**Hand-over note: visit to the regional education ministry**

The ministry is renewing the machine-tending cells in its technical colleges and will buy through an open framework tender. It needs a six-axis jointed robot arm, 1,000 a year. Students load lathes and small presses with it, and college technicians maintain it.

**Work**
- Payload 4 kg, its centre of mass up to 60 mm ahead of the tool face and 50 mm aside.
- Reach 649 mm, from the shoulder axis to the wrist centre.
- Repeatability ±0.05 mm.
- Waist: at least ±200° and 350°/s. Parts lie all round the arm, and the back must be reachable from either side.

**Safety**
- Hard stops at waist, shoulder and elbow.
- A college must be able to restrict the waist mechanically to less than a full turn.
- The arm must hold its pose when power fails.

**Fitting in**
- The pedestals have four M8 threads on a 160 mm square. Guards stand beside them, so the fixed base may reach no more than 150 mm sideways from the waist axis.
- Two people carry the arm: 50 kg at most.
- Tool face to ISO 9409-1-31.5-4-M5; the colleges own the grippers.
- The controller is a separate lot. Its two cables end in round plugs with 37 and 48 poles. It supplies 200 V three-phase motor power and 24 V for brakes.
- Two air lines at 0.5 MPa and eight signal cores must be available near the wrist. Nothing may hang outside the arm between base and forearm.

**Surroundings and upkeep**
- Dry workshops, IP40.
- Technicians must renew the joints' grease, and change drive belts if there are any, without taking a joint apart. The last joint may be greased for life.

**Price**
The tender's ceiling is 15,000 euros an arm without controller, and price carries half the marks. Processes and suppliers are open.

**Design reasoning**

**1. From the tender to loads**

The load's centre lies √(145² + 50²) = 153 mm from the bend axis if the tool face is 85 mm ahead of it: 4 × 9.81 × 0.153 = 6.0 Nm. With the arm stretched level, the shoulder carries 31 Nm from the load and, by estimate, 58 Nm from the arm itself. At the waist, 0.05 mm at 734 mm is 14 arcseconds.

**2. Link lengths**

The upper arm is 310 mm, the forearm 335 mm with a 50 mm offset. Reach is 310 + √(335² + 50²) = 648.7 mm, at J3 = 8.5°, inside its 0 to 164° range.

**3. Reducers without backlash**

A planetary gearbox with 3 arcminutes of play moves the tool face 0.64 mm at 734 mm. All six axes therefore get strain-wave reducers with crossed-roller output bearings.

| Axis | Motor, total ratio | Holding torque needed | Rated / peak, Nm |
|---|---|---|---|
| J1 waist | 400 W, 80 | none; acceleration only | 57 / 125 |
| J2 shoulder | 400 W, 100 | about 89 | 95 / 200 |
| J3 elbow | 150 W, 143 | about 35 | 48 / 90 |
| J4 roll | 100 W, 67 | about 6.5 | 11.5 / 34 |
| J5 bend | 100 W, 50 | about 6.5 | 8.8 / 18 |
| J6 tool | 50 W, 50 | 2.0 | 4.4 / 8 |

J2's rating is 1.3 Nm × 100 × 0.73. J5's reducer allows 9 Nm on average. At 6,000 rpm the waist motor could give 450°/s; the axis is rated at 420°/s. Every motor has a spring-applied brake.

**4. Forked joints**

A one-sided shoulder is narrower and saves a bearing. But about 22 kg of arm and load would then hang 93 mm from the reducer's rollers, a constant 20 Nm before any sideways acceleration. I take a fork. An 80 × 100 × 10 ball bearing sits on the far side, on a hollow sleeve whose 72 mm bore also passes the harness. Elbow and wrist are forked too.

Strength is ample for the drive's peak torque. The neck is weakest at the J3 motor's windows, where mainly its front and back walls remain, 5 mm thick, 122 mm wide and 58 mm apart: J2's 200 Nm gives 200,000 / (58 × 122 × 5) = 6 MPa. Even tripled at the windows' corners, that is under half of the 50 MPa or so that as-cast A356 endures. The reducer's weaker screw joint is its hub, with twelve M4 on a 74 mm circle: 12 × 4 kN × 0.15 × 0.037 m = 266 Nm, against the same 200.

**5. Where the motors go**

- **Waist.** A motor on the axis blocks the cable way. It stands upright 75 mm to the side, with a belt, and its cover ends at 129 mm.
- **Shoulder.** The motor lies inside the upper arm's hub and drives directly through an Oldham coupling.
- **Wrist.** A J6 motor in line ahead of the bend axis adds its 76 mm to the lever: 8.9 Nm from the load alone, above J5's rating. Both wrist motors therefore lie across the forearm, 99 and 147 mm behind the axis. J6's belt turns a cross shaft on the bend axis, and a mitre pair turns the corner.

**6. A waist stop beyond one turn**

A fixed stop allows less than ±180°. Here a lug under the shoulder pushes a loose steel dog along an arc groove, until its polyurethane buffer meets the groove's end at ±241.4°. The stretched arm brings an estimated 131 J; each 30 cm³ buffer takes it at about 10 kN. The groove's floor has two threads for M12 × 30 screws, an extra outside the standard arm, which cut the range to ±158°.

At shoulder and elbow, 12 mm hardened pins run in grooves against nylon blocks. At J3's peak the pin presses 90 / 0.05 = 1.8 kN on a hollow 9.75 mm wide. Of its 5 mm in the groove, 0.5 mm of play and a 1 mm chamfer don't bear: 1,800 / (9.75 × 3.5) = 53 MPa, two thirds of the yield of dry nylon, but more than the 45 MPa that remain once it has taken up moisture from the air. In a crash the blocks crush and are replaced; a slow push at full torque can dent a moist one. J3's pin, groove and block must therefore still go 1.5 mm deeper, with as much more wall behind them: 1,800 / (9.75 × 5) = 37 MPa. Two polyurethane buffers on the skirt help when the upper arm swings backward.

**7. Castings and covers at 1,000 a year**

Die casting needs costly tools for six links, and can't form closed hollows such as the upper arm's. Milling from solid wastes most of the billet. Links are cored A356 sand castings, used as cast, with 2.5 mm of stock on seats. The 50 kg limit leaves room for a grey-iron base, which is cheaper than an aluminium one. Covers are 2.5 mm ABS mouldings, except the forearm's sheet-aluminium top. One mould serves both ears and one both forearm sides; one motor plate serves four motors.

**8. One harness, all inside**

Leads and air tubes rise through J1's tube (23.3 mm bore at its narrow end), J2's and J3's sleeves and J4's tube. There seven 4 mm leads fill 7 × 4² / 16.5² = 41 %. They are tied or clamped on both sides of each joint they cross. At J4, ±200° is spread over about 600 mm, mostly a coil in the forearm extension. Connectors at the base's sill and behind J4 part the harness, so that the J1 and J4 belts can come off.

**Making**
- Base: iron sand casting, milled, painted.
- Shoulder, upper arm, elbow, extension, forearm, wrist housing: A356 sand castings, milled, painted.
- Wrist nose: milled 6061.
- Reducer pulleys, sleeves, rings, J5 bearing holder, J4 cable tube, cross shaft, motor and tool flanges: turned; bearing seats on the steel pieces ground.
- Plates, brackets, connector panel, top cover: laser-cut, some bent or tapped.
- Plastic covers, connector box, screw caps, J1 cable tube: injection moulded.
- Dog and nylon blocks: milled. Dog buffers: cast in a mould.
- Gaskets: die-cut.
- Encoder board: etched and reflow-soldered.
- Bought: motors, reducers, belts, motor pulleys, coupling, mitre gears, bearings, seals, stop pins, setting pins, connectors, screws.

**Assembly**
1. Put the J1 motor and the dog into the base.
2. Fit the J1 and J2 reducers to the shoulder on the bench; lower it, screw the hub from below, add pulley and belt.
3. Build elbow into upper arm, and wrist into forearm, on the bench; join them at J4.
4. Lower the arm between the cheeks and draw it onto the J2 reducer. Fit the motor, bearing and sleeve through the far cheek, then a stop pin into each cheek.
5. Feed the leads down, fit the base's connector and panel, and set J1 to J5 with a 6 mm pin through both links. J6 is set with a gauge.
6. Close the covers.

For service, J1 to J5 each have a nipple and a drain behind one cover. Driven pulleys have no flanges, so belts slide off. That parts a joint from its motor's brake, and the forearm, the wrist or a load held off centre could drop: before any belt above the waist comes off, the load must leave the tool, and at J3, J4 and J5 the 6 mm setting pin, not in the model below but supplied with each arm, must lock the joint.

**Check**
- 4 kg at the stated offsets: to be tested; the closest axis is J2, about 89 of 95 Nm, and that rests on estimated masses.
- Reach 649 mm: met, 648.7 rounded.
- ±0.05 mm: to be tested.
- Waist ±200° and 350°/s: met, ±240° and 420°/s.
- Hard stops: fitted at all three joints; J3's has yet to be deepened, and crash strength to be tested.
- Waist below one turn: met with the two extra M12 screws, ±158°; their strength to be tested.
- Holding at power loss: brakes on all axes; to be tested.
- Base within 150 mm: met, 129 mm.
- 50 kg: met, 41 kg.
- Pedestal, tool face and controller plugs: met, with four 9 mm holes on a 160 mm square; four M5 on a 31.5 mm circle, a 20 mm recess and a 5 mm pin hole; and sockets of 37 and 48 poles.
- Two air lines and eight cores near the wrist: missed; they are there, but end under the forearm, 178 mm behind the bend axis. Before release the two air fittings and the socket, which the model below still has under the forearm, must move into the forearm's top cover, above the J5 motor and 99 mm behind that axis; right at the wrist, its nose would strike their plugs when bent to 120°. How has still to be worked out: of the 29.5 mm between motor and cover, an air fitting and the bend of its tube take 14 + 13.2 + 2 = 29.2 mm, the cover's 1.5 mm sheet is too thin for their threads, and the three leads need a way past those of both wrist motors.
- Nothing outside between base and forearm: met; twisting life at J4 to be tested.
- IP40: to be tested; main seams are 0.6 to 0.7 mm.
- Grease and belts: ways provided; J1's belt change to be tested.
- Price: not costed, so the 15,000 euros aren't shown; quotes for reducers, motors and castings must settle that before we bid. The iron base, sand castings and shared moulds and plates serve it.

Trade-offs I accept, except where marked open:
- Open: J2 has little rated torque in reserve. The first arm's parts must be weighed; if with the load they bring more than 95 Nm, or the motor overheats in its closed hub, J2 needs a larger one.
- J4 and J6 have no hard stop.
- J3, J4 and J6 need practically the motors' full 6,000 rpm for their rated speeds. Bending J5 also turns J6's input, which the controller must compensate.
- Open: the folded forearm can meet the base, and only the controller prevents it. The ministry must be asked to require this, and J6's compensation, in the controller's lot; its answer isn't in yet.
- The short small motors are made to order.
- Thick places in the castings may hold small voids, so the first ones are X-rayed.

design.py (build123d, millimetres) builds the pieces and their assembly, and ends with product, the parts list, where each made piece names the folder of its shop programs. Its other words: bodies: what moves as one, the first standing still; joins: how the copies of a body hold; joints: a tree, each at 0 in the pose drawn; stops: copies that meet at the end of a range; couples: gears, screws, belts and cables; followers: pushed along until they touch; cables: drawn only; order: each copy with the way it comes from, and how far; show: about six seconds of the product at work; stands: false if it is held, hung or bolted down; mounted: what a wall, door or bench holds; pushed: stays until it is moved on; yearly: how many are made in a year; spec: the ratings, loads, sizes and flows of such a product; drives: what moves each axis; tools: tool points with their payload. Part 1 of 5:

FILE: design.py
"""Six-axis jointed arm, 4 kg payload, 649 mm reach. Each link has x forward, y to the robot's left, z up."""

import math
from functools import cache
from typing import NamedTuple

from build123d import *


def sin(angle):
    return math.sin(math.radians(angle))


def cos(angle):
    return math.cos(math.radians(angle))


def circle_of(diameter, count, start=0, centre=(0, 0)):
    """Evenly spaced points on a bolt circle."""
    return angles_on(diameter, [start + 360 * k / count for k in range(count)], centre)


def angles_on(diameter, angles, centre=(0, 0)):
    return [(centre[0] + diameter / 2 * cos(a), centre[1] + diameter / 2 * sin(a)) for a in angles]


def both(u, v, centre=(0, 0)):
    """The four corners of a rectangle of holes."""
    return [(centre[0] + a * u, centre[1] + b * v) for a, b in ((1, 1), (-1, 1), (-1, -1), (1, -1))]


def swung(point, angle):
    """A point, turned about the origin."""
    return point[0] * cos(angle) - point[1] * sin(angle), point[0] * sin(angle) + point[1] * cos(angle)


def centres(pitch, belt_teeth, small, large):
    """Centre distance of a timing belt drive."""
    free = pitch * (belt_teeth - (small + large) / 2)
    return (free + math.sqrt(free**2 - 2 * (pitch * (large - small) / math.pi) ** 2)) / 4


# Axes
SHOULDER_HEIGHT, UPPER_ARM, ELBOW_OFFSET, FOREARM, WRIST = 350, 310, 50, 335, 85
POSE = dict(J1=-27.5, J2=-17, J3=107, J4=0, J5=40, J6=0)
TRAVEL = dict(J1=(-240, 240), J2=(-120, 120), J3=(0, 164), J4=(-200, 200), J5=(-120, 120), J6=(-360, 360))
DOG_LEG = 17  # between the line from J2 to J3 and the ears' centre line
J3_AT = (-UPPER_ARM * sin(DOG_LEG), UPPER_ARM * cos(DOG_LEG))
LINK_TURN = dict(J2=DOG_LEG, J3=-DOG_LEG - 90, J5=0)  # of a link against the one before it, with its axis at zero

# One axis at a time is set to its origin: at this angle a 6 mm pin passes through reamed holes in both of its links.
# J6 is set with a gauge on the tool flange's pin hole and the flats of its ring.
ORIGIN_PIN, ORIGIN_ANGLE = 6, dict(J1=90, J2=118, J3=90, J4=0, J5=90)

# Shop allowances
STOCK, DRAFT, LEAD_IN, PLAY, PRESS, LIGHT_PRESS = 2.5, 1.5, 0.5, 0.04, 0.02, 0.01
SELF_ALIGN = 0.2  # play of a sleeve that its bearing centres before it is screwed down
SLIP, FLOAT, SNUG = 0.03, 0.5, 0.01  # play of a support bearing in its seat, across and along the axis, and of a miniature one
COVER_WALL, GASKET, GASKET_GAP, SEAM, WELL_FLOOR = 2.5, 1, 0.85, 0.6, 4
O_CORD, O_GROOVE = 1.5, (2.2, 1.15)  # width and depth
PITCH = {2.5: 0.45, 3: 0.5, 4: 0.7, 5: 0.8, 6: 1, 8: 1.25, 12: 1.75}
CLEAR = {2.5: 2.9, 3: 3.4, 4: 4.5, 5: 5.5, 6: 6.6, 8: 9}
HEAD = {2.5: 4.5, 3: 5.5, 4: 7, 5: 8.5, 6: 10, 8: 13}


class Reducer(NamedTuple):
    """A hat-type strain-wave unit; lengths run from the face of its hub."""

    ratio: int
    hub: float
    hub_length: float
    ring: float
    ring_length: float
    back: float
    length: float
    recess: float
    shaft: float
    shaft_end: float
    bore: float
    bearing: tuple
    nose_bearing: tuple
    spline: float
    screw: float
    thread: float
    hub_holes: list
    ring_holes: list
    shaft_holes: list
    back_holes: list
    grease_angles: tuple

    @property
    def seat(self):
        return self.hub_length + self.ring_length

    @property
    def grease_holes(self):
        """Inlet and drain, between the hub's screws."""
        return angles_on(2 * math.hypot(*self.hub_holes[0]), self.grease_angles)


# Reducers, sizes 25, 25, 20, 17 and 14 of the high-torque hat series, with its full length from hub face to brim: 34, 34, 29, 26.5 and 23.5 at least
# Their rear input bearings lie inside the hat. J1 and J4 are hollow for the harness, and have their front bearing in a nose that passes through the casting.
R1 = Reducer(50, 86, 12.5, 110, 22, 90, 40, 60, 40, 7.5, 29, (52, 7), (52, 7), 64, 4, 11, circle_of(74, 12), circle_of(102, 12, 15), circle_of(34.5, 4, 45), circle_of(62, 3, 90), (45, 135))
R2 = R1._replace(ratio=100, length=38, shaft_end=-2, bore=34, nose_bearing=(), shaft_holes=[], back_holes=[], grease_angles=())
R3 = Reducer(100, 70, 13, 90, 17, 72, 33, 50, 30, -1.5, 0, (42, 7), (), 52, 3, 10, circle_of(58, 12, 15), circle_of(82, 12, 15), circle_of(22, 4, 45), [], (180, 0))
R4 = Reducer(50, 62, 12, 80, 16, 64, 32, 46, 30, 7.5, 19, (37, 4), (42, 7), 46, 3, 10, circle_of(54, 8, 22.5), circle_of(73, 12, 15), circle_of(24.5, 4, 45), circle_of(51, 3, 90), (0, 180))
R5 = Reducer(50, 50, 10, 70, 14, 54, 25.5, 32, 20, 0.5, 0, (27, 4), (), 36, 3, 6, circle_of(41, 8, 22.5), circle_of(63, 8, 22.5), circle_of(11, 3, 90), [], (180, 0))
REDUCERS = dict(J1=R1, J2=R2, J3=R3, J4=R4, J5=R5)
PILOT, HAT_RIM, CAM_FACE, BRIM, BEARING_LIP, BACK_THREAD = 2, -2.3, -2.8, 1.5, 1.5, 4.5  # depth of a pilot; hat and cam, from the hub's face
GREASE_THREAD, GREASE_WAY = 3, 2.5
NIPPLE, J1_NIPPLE = (GREASE_THREAD, 6, 4, 2.5, 6), (8, 5.5, 9, 3, 10)  # thread, its length, hexagon, its height, whole height
J2_WELL, J2_DRAIN = (20, 6), (0, -37)  # J2 is greased from its back, under the left cover: diameter and depth of the nipple's well


class Motor(NamedTuple):
    """An AC servo motor; lengths run back from its mounting face."""

    frame: float
    pilot: float
    circle: float
    screw: float
    shaft: float
    shaft_length: float
    flange: float
    stator: float
    brake: float
    length: float


M400 = Motor(60, 50, 70, 5, 14, 30, 7, 60, 90, 112)
M100 = Motor(40, 30, 46, 4, 8, 19, 6, 42, 64, 86)
M150 = M100._replace(stator=54, brake=76, length=98)
M50 = M100._replace(stator=32, brake=54, length=76)
MOTOR_PILOT, KEYS = 2.5, {14: (5, 2, 16), 8: (3, 1.2, 12)}  # DIN 6885 keys by shaft: width, height above the shaft, length
OLDHAM, OLDHAM_HUB, OLDHAM_DISC, OLDHAM_TONGUE, OLDHAM_GAP = 32, (9, 31), 10, (8, 4), 0.2  # J2's coupling; its hub's ends, from the motor's face
OLDHAM_SCREW_AT = OLDHAM_HUB[0] + 4

# Belt drives: pitch, teeth on the belt, the motor and the reducer
BELTS = dict(J1=(5, 63, 25, 40), J3=(3, 113, 30, 43), J4=(3, 64, 30, 40), J5=(3, 96, 30, 30), J6=(3, 128, 30, 30))
SPAN = {joint: centres(*belt) for joint, belt in BELTS.items()}
BELT_WIDTH, BELT_BACK, BELT_PLANE = {3: 6, 5: 9}, {3: 1.3, 5: 2}, 14  # the belt's middle, from the motor's face
PITCH_LINE = {3: 0.38, 5: 0.57}  # of an HTD 3M or 5M belt, above the tips of a pulley
GROOVE, FLARE = {3: (1.28, 1, 0.3), 5: (2.16, 1.56, 0.48)}, 7  # an HTD groove: depth, root radius, tip radius; the 3M root is 0.09 rounder than the standard's
SET_SCREW_AT, FLAT = {3: BELT_PLANE, 5: 25.5}, 0.5
PLATE, PLATE_SIZE, PLATE_SLOTS, SLIDE = 4, (40, 66), [(0, 27), (0, -27)], 1.5
J1_PLATE, J1_PLATE_SIZE, J1_PLATE_SLOTS = 5, (88, 64), [(38, -24), (-38, -24)]

# Cable tubes: outside, bore, flange, length below the flange
J1_TUBE, J4_TUBE, TUBE_FLANGE = (28, 24.8, 70, 76), (18.2, 16.5, 58, 57), 2.5
BUSH = (23, 4.5, 3)  # on the rear end of the J4 tube: outside, length on the tube, radius of its mouth

# Connectors in the harness, next to the two belts that it runs through: width, height, length of socket and of plug, cable clamp
CONNECTORS, CLAMP_LENGTH, PLUG_NOSE = dict(J1=(48, 28, 20, 16, 27), J4=(36, 24, 18, 16, 18)), 5, 6
J1_MATING_FACE, J1_SOCKET_HOLES = -90, [(-82, 12), (-82, -12)]
PLUG_BAR, PLUG_BAR_HEIGHT, PLUG_BAR_POSTS, PLUG_BAR_HOLES, LONG_STANDOFF = (76, 11), 18, [(33, 0), (-33, 0)], [(12, 0), (-12, 0)], 35  # J4's socket hangs on a bar above the axis

# Harness brackets: cross bar, tongue, screws; their places and levels in the right cheek and the right ear
BRACKET, TONGUE, BRACKET_HOLES, TIE = (57, 9), (36, 14), [(24, 0), (-24, 0)], (4, 1, -12)  # the tie's width, thickness and place
CHEEK_BRACKET, EAR_BRACKET = ((7, -67), 95), ((0, -50), 79)
NECK_BRACKET, ELBOW_BRACKET = ((-36, 86), 57, 64), ((0, 42), 46, 59.5)  # inside the right wall: place, level, seat of the screws outside
SILL_TONGUE, SILL_FOOT, SILL_HOLES = 33, 20, [(14, 24), (-14, 24)]  # the bent bracket on the sill of the base's rear window

# Base
FOOT, FOOT_PAD, FOOT_CORNER, FOOT_THICK, FOOT_RELIEF, PAD_FROM, SOLE_FROM = 200, 205, 22, 15, 2, 52, 66
FOOT_HOLES, FOOT_PINS = both(80, 80), [(-58, 91), (-58, -91)]
COLLAR, COLLAR_TOP, BARREL_FOOT, BARREL, BASE_TOP = 99, 33, 95.8, 93, 190
BASE_ROOM, BASE_OPENING, DECK_UNDER, J1_SEAT, DECK_BORE = 85, 150, 155, 165, 61
FOOT_RING, BASE_RIB, BASE_RIBS = 20, (8, 14), (-15, 15, 50, 90, 125)
J1_GREASE_AT, J1_GREASE_FACE = [(u, 159.5) for u, _ in R1.grease_holes], -87  # nipple and drain under the J1 motor cover, on passages in the deck
BOTTOM_PLATE, BOTTOM_THICK, BOTTOM_SEAT, BOTTOM_HOLES, SHEET = 174, 4, 7, circle_of(162, 4, 45), 2
REAR_FACE, REAR_WIDTH, REAR_TOP, REAR_WALL = -99, 150, 187, 8
REAR_WINDOW = (76, 84, 72)  # width, height, centre
BRACE_HOLES = [(-84, 63), (-84, -63)]  # for the shipping brace, and blanked by its screws
BOLT_SCOOP, SCOOP_TOP = 12, 86
SIDE_FACE, SIDE_WIDTH, SIDE_TOP, SIDE_SLOPE = -80, 112, 184, (56.5, 36)
POCKET_EDGE, POCKET_CROWN, SIDE_WINDOW = -103, -116, 92
COVER_GAP, SLOPE_RIB = 0.7, (6, 4)  # behind the J1 motor cover's sloping edges a rib shuts the gap: width, height
J1_MOTOR_FACE, RAIL = 124.5, (33.5, 43, 11, -107)  # inner edge, edge of its pad, depth, outer end
J1_MOTOR_AT = (0, -SPAN["J1"])
J1_COVER_EDGE, J1_COVER_CROWN, J1_COVER_BOTTOM, J1_COVER_HOLES = -112, -129, 24, both(51.5, 42, (0, 130))
BOX_WIDTH, BOX_PROFILE = 144, [(REAR_FACE, 15.5), (-159, 17, 8), (-171, 29, 8), (-171, 134, 10), (-135, 171, 20), (REAR_FACE, 183)]
BOX_HOLES = [(66, 87), (-66, 87), (40, 174), (-40, 174)]
PANEL_FACE, PANEL_WIDTH, PANEL_HEIGHT, PANEL_MIDDLE, PANEL_HOLES = -168, 80, 80, 74, both(51, 30, (0, 74))
PANEL_FEET, PANEL_WINDOW = 116, (68, 76)
SOCKETS_AT, SOCKET, SOCKET_HOLES = [(-14, 55), (-14, 93)], (28, 36, 15, 14), both(14, 14)  # shell, flange, length outside and inside
UNIONS_AT, EARTH_AT, STANDOFF = [(21, 50), (21, 74)], (21, 99), 6
HOLDER_AT, BOARD_AT, BOARD = (-31, 143), (30, 136), (58, 40, 1.6)
HOLDER_HOLES, BOARD_HOLES = [(HOLDER_AT[0] + u, HOLDER_AT[1]) for u in (14, -14)], both(25, 16, BOARD_AT)

# J1's stop. A lug under the shoulder pushes a dog along a groove in the base, until a buffer on the dog meets the groove's end at J1 = 241.4 either way.
# Stretched, with 4 kg, at full speed, the arm brings 131 J: a buffer of 30 cm3 takes that at 35 % and 10 kN. The drive's peak puts 5 MPa on it.
# Two M12 x 30 screws, put up through the floor of the groove, narrow the range to 158. Their tips stay 1.6 below the lug.
J1_TRACK, J1_GROOVE, J1_TRACK_TOP, J1_TRACK_WALL = 73, (160, 22, 17), 182, 57.5  # radius; half angle, width, depth; top and inner radius of its wall
DOG_AT, DOG, J1_LUG, J1_BUFFER = 90, (13, 21, 25), (11, 21, 8), (75, 16.5)  # half angle, width and height of dog and lug; end angle and height of a buffer
J1_TRACK_FLOOR, J1_LIMIT_HOLES, J1_LIMIT_SCREW, J1_LIMIT_SEAT = J1_TRACK_TOP - J1_GROOVE[2], angles_on(2 * J1_TRACK, (DOG_AT - 90, DOG_AT + 90)), 12, 151
DOG_TRAVEL = round(J1_GROOVE[0] - J1_BUFFER[0] + math.degrees((J1_GROOVE[1] - DOG[1]) / 2 / J1_TRACK), 1)
J1_ORIGIN = [(-J1_TRACK, 0)]  # in the shoulder; its mate lies between the groove's ends

# Shoulder, from J2
SKIRT, SKIRT_BOTTOM, SKIRT_TOP, SKIRT_SLOPE, SKIRT_WALL = 93, BASE_TOP + SEAM - SHOULDER_HEIGHT, -92, (7, 30), 8
SKIRT_ROOM_REAR = -46
J1_RING_SEAT = J1_SEAT + R1.seat - SHOULDER_HEIGHT
CHEEK, CHEEK_IN, CHEEK_RIM, CHEEK_OUT = (77, 56, 84), 71.5, 101, 112  # large radius, small radius, their distance
CHEEK_WALL, CHEEK_FLOOR, CHEEK_SEAT, J2_RING_SEAT = 8, 86, 80, 82.5
CHEEK_CIRCLE = 132
CHEEK_HOLES = angles_on(CHEEK_CIRCLE, (20, 90, 160)) + [(46, -72), (-46, -72)]
CHEEK_BOSSES = (20, 90, 160, -15, 195)
TRANSPORT_PAD, ORIGIN_LUG, CHEEK_BLEND = (62, -64, -103, 98), (71, -50), 10
SKIRT_RIDGE, RIDGE_TOP, RIDGE_SCREW = (58, 38, 26, 8), -80, (32, -28)  # the skirt rises toward the hub: front foot, ends of the flat top, rear foot
CROWN_PAD, PAD_LEVEL, PAD_END = 40, 78, 100  # the flat on top of each cheek
EYE_PAD, EYE_LEAN, EYE_AT, EYE_BOSS = 24, 30, 90, (16, 68)  # behind it a pad for an M8 eyebolt, well above the folded arm's centre of mass
COVER_PADS, COVER_PAD = [(0, 62), (0, -74)], (40, 11, 3)
CAP_SCREWS = [(14, 0), (-14, 0)]  # on the left the pads are caps, each over two of the cover's screws
LEFT_COVER_HOLES = [(u + a, v + b) for u, v in COVER_PADS for a, b in CAP_SCREWS]
J2_BEARING, J2_SLEEVE, J2_SLEEVE_HOLES = (80, 100, 10), (72, 102, 118, 4), circle_of(110, 6)  # bore, pilot, flange, thickness

# Upper arm, from J2: rows of height, rear, front and half width
HUB, HUB_HALF, DISC_IN, DOME = 76, 70, 62, (46, 40)
NECK = [(-72, -20, 20, 68), (-66, -35, 35, 68), (-56, -50, 50, 68), (-42, -62, 62, 68), (-27, -70, 70, 68), (-12, -76, 70, 68), (7, -83, 55, 68), (31, -93, 38, 68), (56, -101, 23, 68), (80, -106, 10, 66),
        (105, -111, -4, 63), (130, -116, -18, 63), (153, -121, -30.5, 66), (174, -124, -43, 69), (192, -125, -54, 70), (206, -125, -62, 70), (216, -124, -71, 70), (222, -123, -82, 70)]
NECK_WALL, NECK_CROWN, NECK_EDGES = 5, 3, (5, 14)
HUB_WEB, HUB_ROOM, NECK_ROOM = 64, 43.5, 61
J2_FLANGE, J2_FLANGE_THICK, J2_FLANGE_GRIP = 85, 11, 4.5
J2_ORIGIN, J2_ORIGIN_FACE = swung(ORIGIN_LUG, ORIGIN_ANGLE["J2"] + LINK_TURN["J2"]), 66
EAR, EAR_IN, EAR_RIM, EAR_OUT = (58, 43, 118), 68, 81, 91
EAR_WALL, EAR_FLOOR, EAR_SEAT, EAR_ROOT, J3_HUB_FACE, J3_RING_SEAT, J3_MOTOR_FACE = 4.5, 75, 73, 62, 67, 72, 67
ROLL_ROOM = (74.5, 25)  # radius and length of the room between the ears in which the folded forearm rolls
EAR_ORIGIN = angles_on(98, [155])[0]  # in the right ear
EAR_HOLES = angles_on(96, (0, 90, 180)) + [(40, -68), (-40, -68), (0, -152)]
STOP_TAB = [(-52, -10), (-73, -16), (-73, -20), (-48, -58)]
J3_BEARING, J3_SLEEVE, J3_SLEEVE_HOLES = (50, 65, 7), (43, 66, 82, 3), circle_of(74, 6)
J3_MOTOR_AT = (J3_AT[0], J3_AT[1] - SPAN["J3"])
J3_PLATE_HOLES = [(J3_MOTOR_AT[0] + v, J3_MOTOR_AT[1] + u) for u, v in PLATE_SLOTS]

# Elbow, from J3: the crown of its back, and the crease at each side
ELBOW_BARREL, ELBOW_HALF, ELBOW_FRONT, ELBOW_WALL = 60, 66, 60.5, 4.5
ELBOW_CROWN = [(63, 103), (30, 103.5), (0, 101), (-30, 93), (-54, 78), (-68, 55), (-72, 28), (-66, -2), (-52, -26)]
ELBOW_CREASE = [(63, 91), (30, 90.5), (2, 88), (-25, 84), (-46, 72), (-60, 51), (-63, 25), (-57, 0), (-45, -20)]
ELBOW_SIDES = [(66, 64, 58), (0, 61, 56), (-75, 58, 53)]  # station, half width, half width at the creases
HOOD, HOOD_ANGLES = (61.2, 72, 72), (36, 80, 150)  # inner radius, outer radius, reach across
HOOD_MARK, MARK = angles_on(125, [47]), (2, 0.3)  # a dimple by which the origin is found roughly
ELBOW_SEAT, ELBOW_TILT, ELBOW_OPENING = -38, 21, 86  # the rear cover's seat and width
ELBOW_LEDGES, ELBOW_HOLES = (-32, 72), [(26, -38), (-26, -38), (26, 78), (-26, 78)]
J4_WALL, J4_BORE, J4_MOTOR_FACE, J4_MOTOR_Y, J4_PULLEY_ROOM = 51.5, 47, 28.5, -6, 39
J4_MOTOR_AT = (J4_MOTOR_Y, ELBOW_OFFSET - math.sqrt(SPAN["J4"] ** 2 - J4_MOTOR_Y**2))
J4_PLATE_HOLES = [(J4_MOTOR_AT[0] + v, J4_MOTOR_AT[1] + u) for u, v in PLATE_SLOTS]
J4_HUB_FACE = ELBOW_FRONT - PILOT
J4_POSTS, J4_POST_FACE = [(u, ELBOW_OFFSET + PLUG_BAR_HEIGHT) for u, _ in PLUG_BAR_POSTS], J4_MOTOR_FACE + PLATE  # for the bar of the J4 connector
J4_MATING_FACE = J4_POST_FACE - LONG_STANDOFF

# Forearm, from J5: sections are half width, half width and half height at the creases, half height
ROLL_SEAM, FOREARM_REAR, SIDE_COVER_END = ELBOW_FRONT + SEAM - FOREARM, -198, -183
ROLL_SECTION, FOREARM_SECTION, FOREARM_WALL, NOSE_AT = (64, 58, 41, 53), (65, 61, 40, 49), 4, -4
FORK_IN, FORK_RIM, J5_HUB_FACE = 38, 52, 37
FORK_SLOT = [(60, 60), (-77, 60), (-54, 19), (-54, 1), (-66, -22), (-74, -60), (60, -60)]
FORK_FLOOR, FORK_SEAT, FORK_TRAY, MOTOR_WINDOW = 44, 42, 38, (94, 45, -123)
SIDE_COVER_HOLES, SIDE_COVER_BOSSES = [(28, 0)] + both(57, 34.5, (-120, 0)), [(-99, 30.5), (-99, -30.5)]
SIDE_COVER_LUGS = [(-63, 38), (-63, -38)]
TOP_COVER, TOP_COVER_AT, TOP_SEAT, TOP_HOLES = (125, 74), -134, 49.5, both(57.5, 31.5, (-134, 0))
TOP_OPENING, TOP_OPENING_AT, TOP_SHEET, REAR_OPENING = (105, 50), -136.5, 1.5, (73, 76)
TIE_BAR, TIE_BAR_AT, J4_BUNDLE = (8, 7), (-166, 38), 12.8  # a cast bar across the top opening, ahead of the hand's ports, under which the leads are tied: section, middle of its underside
EXTENSION_SCREWS, EXTENSION_PINS, EXTENSION_WEB, EXTENSION_GRIP = both(45, 27), [(54, 0), (-54, 0)], 9, 21
PIN_DEPTH, PIN_SLOT = 8, (6, 5.02)  # the extension takes one dowel in a hole, and the other in a slot that points at it: length and width
J4_RING_SEAT = J4_HUB_FACE + R4.seat - FOREARM
J4_LUG = (14, 14, -62)  # length, width, height of its pin hole
HAND_PORTS = [(-178, 16), (-178, -16), (-178, 0)]  # two air ports and the signal socket
PORT_INSIDE, PORT_OUTSIDE, PORT_BOSS = (-37, 14), (-47, 12), (22, 52)  # level and diameter of their spot faces
ORIGIN_MARK = (-20, 45)
J5_BEARING, J5_BEARING_FACE = (25, 37, 7), 37.5
J5_HOLDER, J5_HOLDER_FLAT, J5_HOLDER_HOLES = (33, 42, 59, 4), 23.5, circle_of(51, 4, 45)  # bore, pilot, flange, thickness
J5_HOLDER_SEAT = J5_BEARING_FACE + J5_BEARING[2]
PULLEY_BEARINGS, PULLEY_SPIGOT, RING_FLANGE = dict(J3=(30, 42, 7), J5=(17, 26, 5)), 6, 2  # these two pulleys run in their centring rings
END_PLAY = 0.25  # between each of these bearings and its ring's lip
CENTRING_WEB = dict(J3=J3_RING_SEAT - J3_HUB_FACE, J5=FORK_SEAT - J5_HUB_FACE)

# Wrist, from J5
WRIST_BARREL, WRIST_HALF, BLOCK_HALF, BLOCK_TOP, BLOCK_BOTTOM, BLOCK_FRONT, BLOCK_REAR = 45.5, 36, 33, 32, -43, 42, 14
NOSE_FLANGE, NOSE_END, NOSE, NOSE_FLATS, NOSE_HOLES = 51, 72, 67, 62, both(27, 26.5)
RING_END, RING_HOLES = 78, angles_on(59, (38, 52, 90, 128, 142, -38, -52, -90, -128, -142))
J6_BODY, J6_BACK, J6_HUB, J6_HUB_FACE, J6_HUB_HOLES, J6_RATIO = 48, 45, 40, 73, circle_of(13, 4), 50
WRIST_PLUG, PLUG_PAD, WRIST_PIN = (36.5, 0), (38, 1.5), (34, -37)
FORK_ORIGIN, J5_WEB = swung(WRIST_PIN, -ORIGIN_ANGLE["J5"]), 7
NOSE_PILOT, NOSE_O_RING, GEAR_ROOM = 54, 57, 23
SLEEVE_SEAT, SLEEVE_PILOT, SLEEVE_FLANGE, SLEEVE_HOLES = -29, 24, 41, circle_of(34, 4, 45)
MITRE_MODULE, MITRE_TEETH, MITRE_BACK, CROSS_BEARING = 1, 20, 20, (8, 16, 5)
CROSS_SLEEVE_END, CROSS_BEARINGS_AT, CROSS_SHAFT = -45, (-21, -40), (-9, -61)
SHAFT_SEAL, SHAFT_SEAL_AT, SLEEVE_O_RING, SHIM = (8, 14, 4), -27, 21.5, (8, 14, 0.3)
FLANGE_SPIGOT, FLANGE_FLOOR, FLANGE_DOWEL, HUB_PIN_DEPTH = 8, 3, (5, 10), 6
DOWEL_SEAT = 6  # the rear part of the flange's pin hole, P7 once the nickel is on; the hub's dowel is pressed into it
FLANGE, FLANGE_RECESS, FLANGE_HOLES, FLANGE_PIN = 40, 20, circle_of(31.5, 4, 45), (0, 15.75)  # ISO 9409-1-31.5-4-M5
FLANGE_MARK = (0, 9)
RECESS_PLATING, PIN_PLATING = 0.02, 0.01  # recess and pin hole are cut so much wider, and are H7 once the nickel is on


class Stop(NamedTuple):
    """A pin in the arm of a fork; its tip runs in an arc groove in the face of the link inside."""

    radius: float
    angle: float
    pin: float
    length: float
    face: float
    reach: float
    groove: float
    buffer: float  # from the pin's middle to the middle of the groove's round end
    hands: tuple

    @property
    def at(self):
        return swung((self.radius, 0), self.angle)

    @property
    def seat(self):
        return self.face + self.length - self.reach

    @property
    def floor(self):
        return self.face - self.reach - FLOAT

    def turn(self, way):
        """The angle of that way along the groove."""
        return 2 * math.degrees(math.asin(way / 2 / self.radius))


# Stops of J2, J3 and J5: one degree past each end of the range the pins meet their buffers
# J2 brings 83 J. Forward, its two blocks take 88 J in 5.5 degrees, at 7.2 kN a pin. Backward there are 2.3 degrees, so two buffers on the skirt take 65 J of it.
# J3 brings 12 J, and its block takes that in 3 degrees, at 4.5 kN. J5 has a screw and rubber buffers.
STOPS = dict(J2=Stop(66.5, -45, 12, 40, HUB_HALF, 8, 12.6, 18, (1, -1)), J3=Stop(50, -35, 12, 20, ELBOW_HALF, 5, 12.6, 12, (-1,)), J5=Stop(37, 180, 6, 16, WRIST_HALF, 5, 10.2, 8, (-1,)))
OVERRUN, STOP_BOSS, BUFFER, BLOCK_HORNS, BULGE_ROOM, STOP_BACKING = 1, dict(J2=20, J3=18, J5=13), (10, 5), 3.5, 18, 3.2
BULGE_BACK = 4  # from the middle of the groove's round end to the middle of the room beside the block
J2_BUFFER, J2_BUFFER_STUD, J2_BUFFER_POCKET, J2_BUFFERS_AT = (25, 16), (5, 8), (31, 10), [(-128.9, 26), (-128.9, -26)]
NECK_RIB, NECK_RIB_PITCH, NECK_RIB_EDGE, NECK_RIB_ROOT = (7, 32), 16, 49, 3  # thickness and height; the free edge, behind the J2 axis; root radius
PIN_KEEPER = (8, 5.4, 2.5)  # outside, inside, offset from the pin toward the axis


class Side(NamedTuple):
    """A flat face that looks along +X, -Y and so on. Points on it have the two other coordinates, in their order."""

    way: str
    level: float
    tilt: float = 0  # about y

    @property
    def out(self):
        return Vector(*[(self.way[1] == a) * int(self.way[0] + "1") for a in "XYZ"]).rotate(Axis.Y, self.tilt)

    @property
    def plane(self):
        upright = {"X": Plane.YZ.offset(self.level), "Y": Plane.XZ.offset(-self.level), "Z": Plane.XY.offset(self.level)}[self.way[1]]
        return Plane(Rot(0, self.tilt, 0) * upright.location)

    def above(self, height):
        return self._replace(level=self.level + height * int(self.way[0] + "1"))

    def at(self, u=0, v=0):
        return self.plane.from_local_coords((u, v, 0))

    def place(self, point=(0, 0), turn=0):
        return Plane(self.at(*point), x_dir=self.plane.x_dir, z_dir=self.out).location * Rot(0, 0, turn)

    def places(self, points):
        return [self.place(p) for p in points]


def front(x):
    return Side("+X", x)


def rear(x):
    return Side("-X", x)


def left(y):
    return Side("+Y", y)


def right(y):
    return Side("-Y", y)


def top(z):
    return Side("+Z", z)


def under(z):
    return Side("-Z", z)


def flank(hand, y):
    """The left (1) or right (-1) face at the distance y from the middle."""
    return left(y) if hand > 0 else right(-y)


def outline(points, radius=0):
    """A polygon; a third number at a point, or radius, rounds that corner."""
    clockwise = sum(a[0] * b[1] - a[1] * b[0] for a, b in zip(points, [*points[1:], points[0]])) < 0
    with BuildSketch() as s:
        Polygon(*[p[:2] for p in (points[::-1] if clockwise else points)], align=None)
        for p in points:
            if r := p[2] if len(p) > 2 else radius:
                fillet(s.vertices().sort_by_distance((*p[:2], 0))[0], r)
    return s.sketch


def oblong(width, height, radius=0, centre=(0, 0)):
    return outline(both(width / 2, height / 2, centre), radius)


def discs(diameter, points=((0, 0),)):
    with BuildSketch() as s, Locations(*points):
        Circle(diameter / 2)
    return s.sketch


def fingers(width, points, ways, length=30):
    """Round-nosed strips that run from each point in its direction."""
    with BuildSketch() as s:
        for (u, v), way in zip(points, ways):
            with Locations((u + length / 2 * cos(way), v + length / 2 * sin(way))):
                SlotCenterToCenter(length, width, rotation=way)
    return s.sketch


def arc_slot(radius, start, end, width):
    with BuildSketch() as s:
        with BuildLine(mode=Mode.PRIVATE):
            middle = CenterArc((0, 0), radius, start, end - start)
        SlotArc(middle, width)
    return s.sketch


def sector(radius, start, end, width):
    with BuildSketch() as s:
        with BuildLine():
            outer = CenterArc((0, 0), radius + width / 2, start, end - start)
            inner = CenterArc((0, 0), radius - width / 2, start, end - start)
            Line(outer @ 0, inner @ 0)
            Line(outer @ 1, inner @ 1)
        make_face()
    return s.sketch


def tray(edge, holes, ways, boss):
    """The mouth of a pocket, with a screw boss standing in from its wall at each hole."""
    with BuildSketch() as s:
        add(edge)
        add(fingers(boss, holes, ways), mode=Mode.SUBTRACT)
        fillet([v for v in s.vertices() if edge.wire().distance_to(v) < 0.01 and min(math.dist((v.X, v.Y), h) for h in holes) < 0.8 * boss], 1.5)
    return s.sketch


def teardrop(large, small, apart, inset=0, centre=(0, 0)):
    """Two circles, the small one below, joined by their tangents."""
    lean, (x, y) = math.degrees(math.asin((large - small) / apart)), centre
    a, b = large - inset, small - inset
    with BuildSketch() as s:
        with BuildLine():
            upper = ThreePointArc((x + a * cos(lean), y - a * sin(lean)), (x, y + a), (x - a * cos(lean), y - a * sin(lean)))
            lower = ThreePointArc((x - b * cos(lean), y - apart - b * sin(lean)), (x, y - apart - b), (x + b * cos(lean), y - apart - b * sin(lean)))
            Line(upper @ 1, lower @ 0)
            Line(lower @ 1, upper @ 0)
        make_face()
    return s.sketch


def prism(side, sketch, height, draft=0, edge=0):
    """The sketch, raised from that side, with draft and a rounded far edge."""
    with BuildPart() as p:
        extrude(sketch, amount=abs(height), dir=(0, 0, 1), taper=draft)
        if edge:
            fillet(max(p.faces(), key=lambda f: abs(f.center().Z)).edges(), edge)
    upright = side.plane.z_dir.dot(side.out) * height * p.part.center().Z > 0
    return (p.part if upright else p.part.mirror(Plane.XY)).moved(side.plane.location)


def across(sketch, half):
    """A side view, drawn out to both sides of the middle."""
    return prism(left(-half), sketch, 2 * half)


def turned(profile, place=Location(), angle=360):
    """A profile of (radius, height) points, revolved about the z axis of that place."""
    with BuildPart() as p:
        revolve(Plane.XZ * (outline(profile) if isinstance(profile, list) else profile), Axis.Z, angle)
    return p.part.moved(place)


def drafted(sketch, half, edge=0):
    """A side view, drawn out to both sides with draft from the middle."""
    with BuildPart() as p:
        add(mirrored(prism(left(0), sketch, half, DRAFT, edge)))
    return p.part


def mirrored(shape):
    return [shape, shape.mirror(Plane.XZ)]


# Machined features. Each is cut from the piece that is being built, and noted for its program.
FEATURES = []
POINT = (0.36, 0.6)  # of a drill on the mill and in a jig, in radii


def cut(feature, tools):
    FEATURES.append(feature)
    add(tools, mode=Mode.SUBTRACT)


def face_off(side, sketch, height=STOCK + 0.5, wall=False):
    """Mills what stands above that side within the sketch; wall: the sketch's edge is a wall of the piece."""
    cut(dict(kind="face", side=side, sketch=sketch, height=height, wall=wall), prism(side, sketch, height))


def bore(side, diameter, depth, at=(0, 0), cored=0, fit=False, lead=LEAD_IN):
    r = diameter / 2
    mouth = [(r, -lead), (r + lead, 0)] if lead else [(r, 0)]
    cut(dict(kind="bore", side=side, d=diameter, depth=depth, at=at, cored=cored, fit=fit, lead=lead), turned([(0, -depth), (r, -depth), *mouth, (0, 0)], side.place(at)))


def back_face(side, diameter, through, at=(0, 0), depth=STOCK + 0.5):
    """Faces a seat that looks away from the spindle, through the bore in its middle."""
    cut(dict(kind="back", side=side, d=diameter, through=through, at=at), prism(side, discs(diameter, [at]), depth))


def back_lead(side, diameter, lead):
    """A lead-in on the edge of a bore that looks away from the spindle."""
    cut(dict(kind="back lead", side=side, d=diameter, lead=lead), turned([(0, -lead), (diameter / 2, -lead), (diameter / 2 + lead, 0), (0, 0)], side.place()))


def drill(side, points, diameter, depth, blind=False, ream=False, jig=False):
    r = diameter / 2
    tool = turned([(0, -depth - blind * POINT[jig] * r), (r, -depth), (r, 0), (0, 0)])
    cut(dict(kind="drill", side=side, points=points, d=diameter, depth=depth, blind=blind, ream=ream, jig=jig), [tool.moved(p) for p in side.places(points)])


def tap(side, points, size, depth, blind=True, jig=False):
    r, core, hole = size / 2, (size - PITCH[size]) / 2, depth + 3 * PITCH[size]
    tool = turned(([(0, -hole - POINT[jig] * core), (core, -hole), (core, -depth)] if blind else [(0, -depth)]) + [(r, -depth), (r, 0), (0, 0)])
    cut(dict(kind="tap", side=side, points=points, d=size, depth=depth, blind=blind, jig=jig), [tool.moved(p) for p in side.places(points)])


def counterbore(side, points, diameter, depth):
    cut(dict(kind="counterbore", side=side, points=points, d=diameter, depth=depth), prism(side, discs(diameter, points), -depth))


def shifted(points, centre):
    return [(u + centre[0], v + centre[1]) for u, v in points]


def stop_angles(joint, beyond=0):
    """Where the pin stands in its groove when it meets each buffer, or the place so much further on."""
    stop = STOPS[joint]
    return [stop.angle + LINK_TURN[joint] + end + way * (OVERRUN + stop.turn(beyond)) for end, way in zip(TRAVEL[joint], (-1, 1))]


def stop_groove(joint):
    """Beside a nylon block it widens inward, for the block to swell into; the block's nose bears on its round end."""
    stop = STOPS[joint]
    plan = arc_slot(stop.radius, *stop_angles(joint, stop.buffer), stop.groove)
    if joint != "J5":
        plan += discs(BULGE_ROOM, angles_on(2 * stop.radius + stop.groove - BULGE_ROOM - 0.2, stop_angles(joint, stop.buffer - BULGE_BACK)))
    for hand in stop.hands:
        face_off(flank(hand, stop.floor), plan, stop.face - stop.floor, wall=True)


def pin_holes(joint, rim, inner_face, centre=(0, 0)):
    stop = STOPS[joint]
    for hand in stop.hands:
        face_off(flank(hand, rim), discs(STOP_BOSS[joint] + 2, shifted([stop.at], centre)))
        drill(flank(hand, rim), shifted([stop.at], centre), stop.pin, rim - inner_face, ream=True, jig=True)


@cache
def crush_block(joint):
    """It lies along the groove, with a hollow for the pin on +x; turned over, it fits the other end."""
    stop = STOPS[joint]
    end = stop.turn(stop.buffer + (stop.groove - stop.pin) / 2)
    with BuildPart() as p:
        with BuildSketch():
            add([sector(stop.radius, stop.turn(BLOCK_HORNS), end, stop.pin), discs(stop.pin, angles_on(2 * stop.radius, [end]))])
            add(discs(stop.pin, [(stop.radius, 0)]), mode=Mode.SUBTRACT)
        extrude(amount=stop.reach / 2, both=True)
    return p.part


def make_j2_crush_block():
    return crush_block("J2")


def make_j3_crush_block():
    return crush_block("J3")


def bracket_holes(bracket):
    return shifted(BRACKET_HOLES, bracket[0])


def bracket_screw_holes(bracket, outside):
    """A bracket inside a closed link is screwed on from outside."""
    _, level, seat = bracket
    counterbore(right(-outside), bracket_holes(bracket), HEAD[3] + 1.5, outside - seat)
    drill(right(-seat), bracket_holes(bracket), CLEAR[3], seat - level)


def screw_wells(seat, points, size, floor, skin, open_behind=()):
    """Moulded bosses that sink a cover's screws to floor above its seat; some wells run out through its rear edge."""
    plan = lambda width: discs(width, points) + [fingers(width, [p], [180]) for p in open_behind]
    add(prism(seat, plan(HEAD[size] + 5), 60, -0.5) & skin)
    add(prism(seat.above(floor), plan(HEAD[size] + 0.8), 60, -0.7), mode=Mode.SUBTRACT)
    add(prism(seat, discs(CLEAR[size], points), floor, -1), mode=Mode.SUBTRACT)


def pin_keeper(joint, hand, skin):
    """A moulded tube over the end of a stop pin, which so lies between it and the floor of its groove"""
    stop, (outside, inside, inward) = STOPS[joint], PIN_KEEPER
    at = [(hand * u, v) for u, v in angles_on(2 * (stop.radius - inward), [stop.angle])]
    add(prism(left(stop.seat + FLOAT), discs(outside, at) - discs(inside, at), 12, -1) & skin)


def screw_channels(seat, points, ways, skin):
    """Moulded channels, open to the outside, down to a lug for an M4 screw."""
    add(prism(seat, fingers(8 + 2 * COVER_WALL, points, ways), 80, -0.6) & skin)
    add(prism(seat.above(3), fingers(8, points, ways), 80, -0.6), mode=Mode.SUBTRACT)
    add(prism(seat, discs(CLEAR[4], points), 3, -1), mode=Mode.SUBTRACT)


# Base


def bulge(width, edge, crown, back, radius=0):
    """Plan of the base's right side: straight flanks and a crowned outer face."""
    with BuildSketch() as s:
        with BuildLine():
            Polyline((-width / 2, edge), (-width / 2, back), (width / 2, back), (width / 2, edge))
            ThreePointArc((width / 2, edge), (0, crown), (-width / 2, edge))
        make_face()
        if radius:
            fillet(s.vertices().group_by(Axis.Y)[0], radius)
    return s.sketch


def side_relief():
    """What lies outside the seat of the J1 motor cover."""
    (high, low), face = SIDE_SLOPE, SIDE_FACE - STOCK
    return prism(front(-70), outline([(face, 200), (face, high), (POCKET_EDGE, low), (-140, low - 2), (-140, 200)]), 140)


def slope_ribs():
    (high, low), (width, height), face = SIDE_SLOPE, SLOPE_RIB, SIDE_FACE - STOCK
    side_view = outline([(face, high - 2), (face - height, high), (POCKET_EDGE, low + height), (POCKET_EDGE, low - 2)])
    return [prism(front(x), side_view, width) for x in (SIDE_WINDOW / 2, -SIDE_WINDOW / 2 - width)]


@cache
def base_skin():
    a, b = FOOT / 2, FOOT_PAD / 2
    quarter = [(a, PAD_FROM - 4), (b, PAD_FROM), (b, b, FOOT_CORNER), (PAD_FROM, b), (PAD_FROM - 4, a)]
    foot = [(p[0] * cos(t) - p[1] * sin(t), p[0] * sin(t) + p[1] * cos(t), *p[2:]) for t in (0, 90, 180, 270) for p in quarter]
    sole = [(SOLE_FROM, SOLE_FROM, 8), (b - 0.5, SOLE_FROM, 2), (b - 0.5, b - 0.5, FOOT_CORNER), (SOLE_FROM, b - 0.5, 2)]
    with BuildPart() as side:
        add(prism(top(FOOT_RELIEF), bulge(SIDE_WIDTH + 4, POCKET_EDGE, POCKET_CROWN, -40, 4), SIDE_TOP - FOOT_RELIEF, 1))
        add(side_relief(), mode=Mode.SUBTRACT)
        add(slope_ribs())
    with BuildPart() as box:
        add(prism(top(FOOT_THICK), oblong(80, REAR_WIDTH + 4, 0, (REAR_FACE + 28, 0)), REAR_TOP - FOOT_THICK, 1, 4))
        add(prism(rear(REAR_FACE - STOCK), oblong(200, 400), 20), mode=Mode.SUBTRACT)
        for x, y in FOOT_HOLES[1:3]:
            add(turned([(0, 0), (BOLT_SCOOP, 0), (BOLT_SCOOP, SCOOP_TOP - 24, 20), (0, SCOOP_TOP + 10)], Pos(x, y)), mode=Mode.SUBTRACT)
    with BuildPart() as p:
        add(prism(top(FOOT_RELIEF), outline(foot), FOOT_THICK - FOOT_RELIEF, DRAFT))
        with PolarLocations(0, 4):
            add(prism(under(FOOT_RELIEF), outline(sole), FOOT_RELIEF + STOCK, 3))
        add(turned([(0, 10), (COLLAR + 0.3, 10), (COLLAR - 0.3, COLLAR_TOP, 2), (BARREL_FOOT, COLLAR_TOP + 1, 1), (BARREL - 0.05, BASE_TOP + STOCK), (0, BASE_TOP + STOCK)]))
        add([side.part, box.part])
    return p.part


def base_rails():
    """Two rails carry the J1 motor plate"""
    inner, pad, depth, end = RAIL
    with BuildPart() as p:
        for hand in (1, -1):
            add(prism(right(-62), oblong(pad - inner, depth + STOCK, 1, (hand * (pad + inner) / 2, J1_MOTOR_FACE + (STOCK - depth) / 2)), -end - 62))
            add(prism(right(-62), oblong(12, depth + 6, 2, (hand * (pad + 2), J1_MOTOR_FACE - 5 - depth / 2)), 16))
    return p.solids()


def j1_groove(stock=0):
    return arc_slot(J1_TRACK, DOG_AT - J1_GROOVE[0], DOG_AT + J1_GROOVE[0], J1_GROOVE[1] - 2 * stock)


@cache
def base_room():
    """The room inside, with its two windows"""
    deck, boss, hole, wide, high, middle = J1_SEAT + PILOT, R1.hub / 2 + 4, DECK_BORE / 2 - STOCK, *REAR_WINDOW
    with BuildPart() as p:
        add(turned([(0, -STOCK - 1), (BASE_OPENING / 2, -STOCK - 1), (BASE_OPENING / 2, FOOT_RING), (BASE_ROOM + 2, FOOT_RING, 5), (BASE_ROOM, DECK_UNDER + 2, 5),
                    (boss - 5, DECK_UNDER + 2), (boss - 5, DECK_UNDER - STOCK), (hole, DECK_UNDER - STOCK), (hole, deck + STOCK), (J1_TRACK_WALL, deck + STOCK), (J1_TRACK_WALL + 0.3, J1_TRACK_TOP + STOCK),
                    (BASE_ROOM, J1_TRACK_TOP + STOCK), (BASE_ROOM - 0.5, BASE_TOP + STOCK + 1), (0, BASE_TOP + STOCK + 1)]))
        add(prism(top(J1_TRACK_FLOOR + STOCK), j1_groove(STOCK), J1_GROOVE[2] + 1))
        for angle in BASE_RIBS:
            add(prism(top(FOOT_RING - 1), Rot(0, 0, angle) * oblong(2 * BASE_RIB[1], BASE_RIB[0], 4, (BASE_ROOM, 0)), DECK_UNDER + 5 - FOOT_RING), mode=Mode.SUBTRACT)
        add(prism(top(FOOT_RING + 1), oblong(50, 2 * (FOOT_HOLES[0][1] - BOLT_SCOOP - 8), 6, (REAR_FACE + REAR_WALL + 25, 0)), DECK_UNDER - FOOT_RING))
        add(mirrored(prism(top(DECK_UNDER), oblong(50, 36, 6, (REAR_FACE + REAR_WALL + 25, REAR_WIDTH / 2 - 26)) - discs(2 * BARREL - 4), REAR_TOP - 7 - DECK_UNDER)))
        add(prism(rear(-80), oblong(wide, high, 8, (0, middle)), 25))
        add(prism(top(BOTTOM_SEAT + 3), bulge(SIDE_WINDOW, POCKET_EDGE + 1, POCKET_CROWN + 5, -50, 4), DECK_UNDER - BOTTOM_SEAT - 1))
        add(base_rails(), mode=Mode.SUBTRACT)
        add(prism(top(J1_LIMIT_SEAT), fingers(24, J1_LIMIT_HOLES, (0, 180), 14), 8), mode=Mode.SUBTRACT)
        add(prism(top(DECK_UNDER - 2), Sketch() + [oblong(14, 66, 0, (u, -60)) for u, _ in J1_GREASE_AT], 6), mode=Mode.SUBTRACT)
    return p.part

@cache
def make_base():
    with BuildPart() as p:
        add([base_skin(), *base_rails()])
        add(base_room(), mode=Mode.SUBTRACT)
        face_off(under(0), Sketch() + [oblong(42, 42, 0, at) for at in both(84, 84)])
        bore(under(FOOT_RELIEF), BOTTOM_PLATE + 2, BOTTOM_SEAT - FOOT_RELIEF, cored=BASE_OPENING, lead=0)
        tap(under(BOTTOM_SEAT), BOTTOM_HOLES, 4, 7)
        drill(under(0), FOOT_HOLES, CLEAR[8], FOOT_THICK)
        drill(under(FOOT_RELIEF), FOOT_PINS, 4, FOOT_THICK - FOOT_RELIEF)
        face_off(top(BASE_TOP), discs(2 * BARREL + 4) - discs(2 * BASE_ROOM - 6))
        face_off(top(J1_SEAT + PILOT), discs(R1.ring + 4) - discs(DECK_BORE - 10), wall=True)
        bore(top(J1_SEAT + PILOT), R1.hub, PILOT, cored=DECK_BORE - 2 * STOCK, fit=True)
        bore(top(J1_SEAT), DECK_BORE, J1_SEAT - DECK_UNDER + STOCK, cored=DECK_BORE - 2 * STOCK, lead=0)
        back_face(under(DECK_UNDER), R1.hub, DECK_BORE)
        drill(top(J1_SEAT), R1.hub_holes, CLEAR[4], J1_SEAT - DECK_UNDER)
        drill(top(J1_SEAT), [(u, -v) for u, v in R1.grease_holes], GREASE_WAY, J1_SEAT - J1_GREASE_AT[0][1], blind=True, jig=True)
        face_off(top(J1_TRACK_TOP), discs(2 * BASE_ROOM - 1.6) - discs(R1.ring), wall=True)
        face_off(top(J1_TRACK_FLOOR), j1_groove(), J1_GROOVE[2], wall=True)
        tap(top(J1_TRACK_FLOOR), J1_LIMIT_HOLES, J1_LIMIT_SCREW, J1_TRACK_FLOOR - J1_LIMIT_SEAT, blind=False, jig=True)
        drill(top(J1_TRACK_TOP), [swung(J1_ORIGIN[0], ORIGIN_ANGLE["J1"])], ORIGIN_PIN, 8, blind=True, ream=True)
        tap(top(REAR_TOP), BRACE_HOLES, 6, 7, blind=False, jig=True)
        face_off(rear(REAR_FACE), oblong(REAR_WIDTH + 24, 190, 9.5, (0, FOOT_THICK + 95)), wall=True)
        tap(rear(REAR_FACE), BOX_HOLES[:2], 4, 8)
        tap(rear(REAR_FACE), BOX_HOLES[2:] + PANEL_HOLES, 4, REAR_WALL, blind=False)
        tap(rear(REAR_FACE), HOLDER_HOLES + SILL_HOLES, 3, REAR_WALL, blind=False)
        tap(rear(REAR_FACE), BOARD_HOLES, 3, REAR_WALL + 1.5)
        for hand in (1, -1):
            face_off(right(SIDE_FACE), oblong(22, 140, 7.5, (hand * (SIDE_WINDOW / 2 + 10), SIDE_SLOPE[0] + 70)), 6, wall=True)
        tap(right(SIDE_FACE), J1_COVER_HOLES, 4, 6.2, jig=True)
        face_off(right(J1_GREASE_FACE), discs(20, J1_GREASE_AT), 7, wall=True)
        tap(right(J1_GREASE_FACE), J1_GREASE_AT, J1_NIPPLE[0], 10, jig=True)
        drill(right(J1_GREASE_FACE + 13), J1_GREASE_AT, 5, -J1_GREASE_FACE - 13 - R1.grease_holes[0][1] + 1, blind=True, jig=True)
        face_off(right(-61), oblong(J1_PLATE_SIZE[0] + 11, 12, 5.5, (0, J1_MOTOR_FACE + 6)), -RAIL[3] - 61, wall=True)
        tap(top(J1_MOTOR_FACE), shifted(J1_PLATE_SLOTS, J1_MOTOR_AT), 4, RAIL[2], blind=False, jig=True)
    return p.part


@cache
def make_j1_dog():
    half_angle, width, thickness = DOG
    with BuildPart() as p:
        extrude(sector(J1_TRACK, -half_angle, half_angle, width), amount=thickness, dir=(0, 0, 1))
    return p.part


@cache
def make_j1_buffer():
    """Cast polyurethane of 95 Shore A, bonded to the dog"""
    end, height = J1_BUFFER
    with BuildPart() as p:
        with BuildSketch():
            add([sector(J1_TRACK, DOG[0], end, DOG[1]), discs(DOG[1], angles_on(2 * J1_TRACK, [end]))])
        extrude(amount=height)
    return p.part


def j1_cover_body(inset=0):
    high = SIDE_TOP - J1_COVER_BOTTOM
    with BuildPart() as p:
        add(prism(right(SIDE_FACE + bool(inset)), oblong(SIDE_WIDTH + 1 - 2 * inset, high + 1 - 2 * inset, 7 - inset, (0, SIDE_TOP - high / 2)), 60, 1))
        add(prism(top(0), bulge(SIDE_WIDTH + 4, J1_COVER_EDGE + 1 + 1.15 * inset, J1_COVER_CROWN + inset, 0), 200), mode=Mode.INTERSECT)
        fillet(p.faces().sort_by(Axis.Y)[0].edges(), 4.5 - inset)
    return p.part


@cache
def j1_cover_clearance():
    """Room for the barrel and the pocket of the base."""
    (high, low), gap = SIDE_SLOPE, COVER_GAP
    with BuildPart() as p:
        add(prism(top(0), discs(2 * BARREL + 2), 200))
        add(prism(front(-70), outline([(-70, high + 1.5 * gap), (SIDE_FACE - STOCK - gap / 2, high + gap), (POCKET_EDGE - gap, low + gap / 2), (POCKET_EDGE - gap, 0), (-70, 0)]), 140))
        add(prism(top(0), bulge(SIDE_WIDTH + 4, POCKET_EDGE - gap / 2, POCKET_CROWN - gap / 2, -70), low + gap))
    return p.part


@cache
def make_j1_motor_cover():
    with BuildPart() as p:
        add(j1_cover_body())
        add(j1_cover_body(COVER_WALL), mode=Mode.SUBTRACT)
        screw_channels(right(SIDE_FACE), J1_COVER_HOLES, (0, 180, 180, 0), j1_cover_body())
        add(j1_cover_clearance(), mode=Mode.SUBTRACT)
    return p.part


def box_body(inset=0):
    with BuildPart() as p:
        profile = outline([(REAR_FACE + 10, BOX_PROFILE[0][1] - 0.25), *BOX_PROFILE[1:-1], (REAR_FACE + 10, BOX_PROFILE[-1][1] + 3.5)])
        add(across(offset(profile, -inset, mode=Mode.PRIVATE) if inset else profile, BOX_WIDTH))
        add(prism(rear(REAR_FACE + bool(inset)), oblong(BOX_WIDTH - 2 * inset, 400), 90, DRAFT), mode=Mode.INTERSECT)
        fillet([e for f in (p.faces().sort_by(Axis.Y)[k] for k in (0, -1)) for e in f.edges() if e.center().X < REAR_FACE - 1], 5 - inset)
    return p.part


@cache
def make_connector_box():
    with BuildPart() as p:
        add(box_body())
        add(box_body(COVER_WALL), mode=Mode.SUBTRACT)
        screw_channels(rear(REAR_FACE), BOX_HOLES, (0, 180, 90, 90), box_body())
        add(prism(rear(PANEL_FACE + 5), oblong(*PANEL_WINDOW, 4, (0, PANEL_MIDDLE)), 15, 1), mode=Mode.SUBTRACT)
    return p.part


# Shoulder


def skirt_profile(inset=0):
    """Seen from the side: level in front, falling away behind, where the upper arm swings down."""
    start, slope = SKIRT_SLOPE
    kink, z = start + inset * sin(slope / 2) / cos(slope / 2), SKIRT_TOP - inset
    return outline([(110, z), (kink, z, 20), (-130, z - (kink + 130) * sin(slope) / cos(slope)), (-130, -200), (110, -200)])


def skirt_ridge(inset=0):
    foot, ahead, behind, heel = SKIRT_RIDGE
    low, high = SKIRT_TOP - 1 - inset, RIDGE_TOP - inset
    return across(outline([(foot - inset / 2, low), (ahead - inset / 4, high, 6), (behind + inset / 4, high, 6), (heel + inset / 2, low)]), CHEEK_IN + 1 - inset)


def bracket_posts(at, level, floor):
    return prism(right(-floor), discs(10, shifted(BRACKET_HOLES, at)), level - floor, 3)


def cheek_blend():
    """The hollow curve between the top of the skirt and the inside of a cheek."""
    (start, slope), r = SKIRT_SLOPE, CHEEK_BLEND
    with BuildLine(Plane.XZ) as path:
        FilletPolyline((80, SKIRT_TOP), (start, SKIRT_TOP), (start - 90 * cos(slope), SKIRT_TOP - 90 * sin(slope)), radius=20)
    with BuildSketch(Plane.YZ.offset(80)) as section:
        add(oblong(r + 2, r + 2, 0, (CHEEK_IN - r / 2 + 1, SKIRT_TOP + r / 2 - 1)))
        add(discs(2 * r + 1.2, [(CHEEK_IN - r - 0.2, SKIRT_TOP + r)]), mode=Mode.SUBTRACT)
    with BuildPart() as p:
        sweep(section.sketch, path.line)
        add(across(teardrop(*CHEEK, 0.5), CHEEK_RIM), mode=Mode.INTERSECT)
    return p.part


def j1_lug(stock=0):
    lug = sector(J1_TRACK, DOG_AT + 180 - J1_LUG[0], DOG_AT + 180 + J1_LUG[0], J1_LUG[1])
    return offset(lug, stock, mode=Mode.PRIVATE) if stock else lug


def buffer_seat():
    """The floor of the two pockets in the skirt's slope"""
    start, slope = SKIRT_SLOPE
    return Side("+Z", SKIRT_TOP * cos(slope) - start * sin(slope) - J2_BUFFER_POCKET[1], -slope)


def cheek_pocket(hand):
    """With bosses for the cover's screws, the eyebolt and the stop pin"""
    edge = teardrop(*CHEEK, CHEEK_WALL + 0.5)
    pocket = tray(edge, LEFT_COVER_HOLES[:2], (90, 90), 10) - discs(11, LEFT_COVER_HOLES[2:]) if hand > 0 else tray(edge, CHEEK_HOLES, CHEEK_BOSSES, 12)
    pin_boss = fingers(STOP_BOSS["J2"], [STOPS["J2"].at], [CHEEK_BOSSES[3]]) - discs(R2.ring + 5)
    return pocket - fingers(EYE_BOSS[0], [swung((0, EYE_BOSS[1]), EYE_LEAN)], [90 + EYE_LEAN]) - pin_boss


@cache
def shoulder_skin():
    reach, high, low, out = TRANSPORT_PAD
    with BuildPart() as cheek:
        add(prism(left(CHEEK_IN), teardrop(*CHEEK), CHEEK_RIM + STOCK - CHEEK_IN, 1))
        add(prism(left(CHEEK_IN), oblong(30, high - low, 2, (reach - 14.5, (high + low) / 2)), out - CHEEK_IN, DRAFT))
        for width, lean in ((CROWN_PAD, 0), (EYE_PAD, EYE_LEAN)):
            add(prism(left(CHEEK_IN), Rot(0, 0, lean) * oblong(width, 10, 1, (0, PAD_LEVEL - 5)), PAD_END - CHEEK_IN, 1))
    with BuildPart() as p:
        add(turned([(0, SKIRT_BOTTOM - STOCK), (SKIRT, SKIRT_BOTTOM - STOCK), (SKIRT, SKIRT_TOP - 0.2, 5), (0, SKIRT_TOP - 0.2)]))
        add(across(skirt_profile(), 100), mode=Mode.INTERSECT)
        add([*mirrored(cheek.part), *mirrored(cheek_blend()), skirt_ridge()])
        x, z = ORIGIN_LUG
        add(prism(left(CHEEK_IN), outline([(x - 9, z + 18), (x + 11, z - 2, 6), (x - 15, z - 13)]), 8, DRAFT))
        add([prism(flank(hand, CHEEK_RIM + STOCK), cheek_pocket(hand), CHEEK_FLOOR - CHEEK_RIM - STOCK, DRAFT) for hand in (1, -1)], mode=Mode.SUBTRACT)
        add(prism(buffer_seat(), discs(J2_BUFFER_POCKET[0], J2_BUFFERS_AT), J2_BUFFER_POCKET[1] + 1, -3), mode=Mode.SUBTRACT)
        add(prism(under(SKIRT_BOTTOM), j1_lug(STOCK), J1_LUG[2] + STOCK))
        add(bracket_posts(*CHEEK_BRACKET, CHEEK_FLOOR))
    return p.part


@cache
def shoulder_room():
    """The harness crosses from the J1 axis to the right cheek"""
    floor = J1_RING_SEAT + 10
    with BuildPart() as p:
        add(prism(top(floor), (discs(2 * (SKIRT - SKIRT_WALL)) & oblong(2 * SKIRT, 2 * (CHEEK_IN - 4), 0, (SKIRT_ROOM_REAR + SKIRT, 0))), 80))
        add(prism(right(-60), discs(2 * (CHEEK[1] - CHEEK_WALL - 3), [(0, -CHEEK[2])]), CHEEK_FLOOR - 58))
        add(across(skirt_profile(SKIRT_WALL), 100), mode=Mode.INTERSECT)
        add(skirt_ridge(SKIRT_WALL))
        add(turned([(0, SKIRT_BOTTOM - STOCK - 1), (R1.back / 2 - STOCK, SKIRT_BOTTOM - STOCK - 1), (R1.back / 2 - STOCK, floor + 1), (0, floor + 1)]))
        add(prism(left(CHEEK_IN - 1), discs(R2.hub - 3), CHEEK_FLOOR - CHEEK_IN + 2))
        add(prism(right(1 - CHEEK_IN), discs(J2_SLEEVE[1] - 2 * STOCK), CHEEK_FLOOR - CHEEK_IN + 2))
    return p.part


def eye_seat():
    return Side("+Z", PAD_LEVEL, -EYE_LEAN)
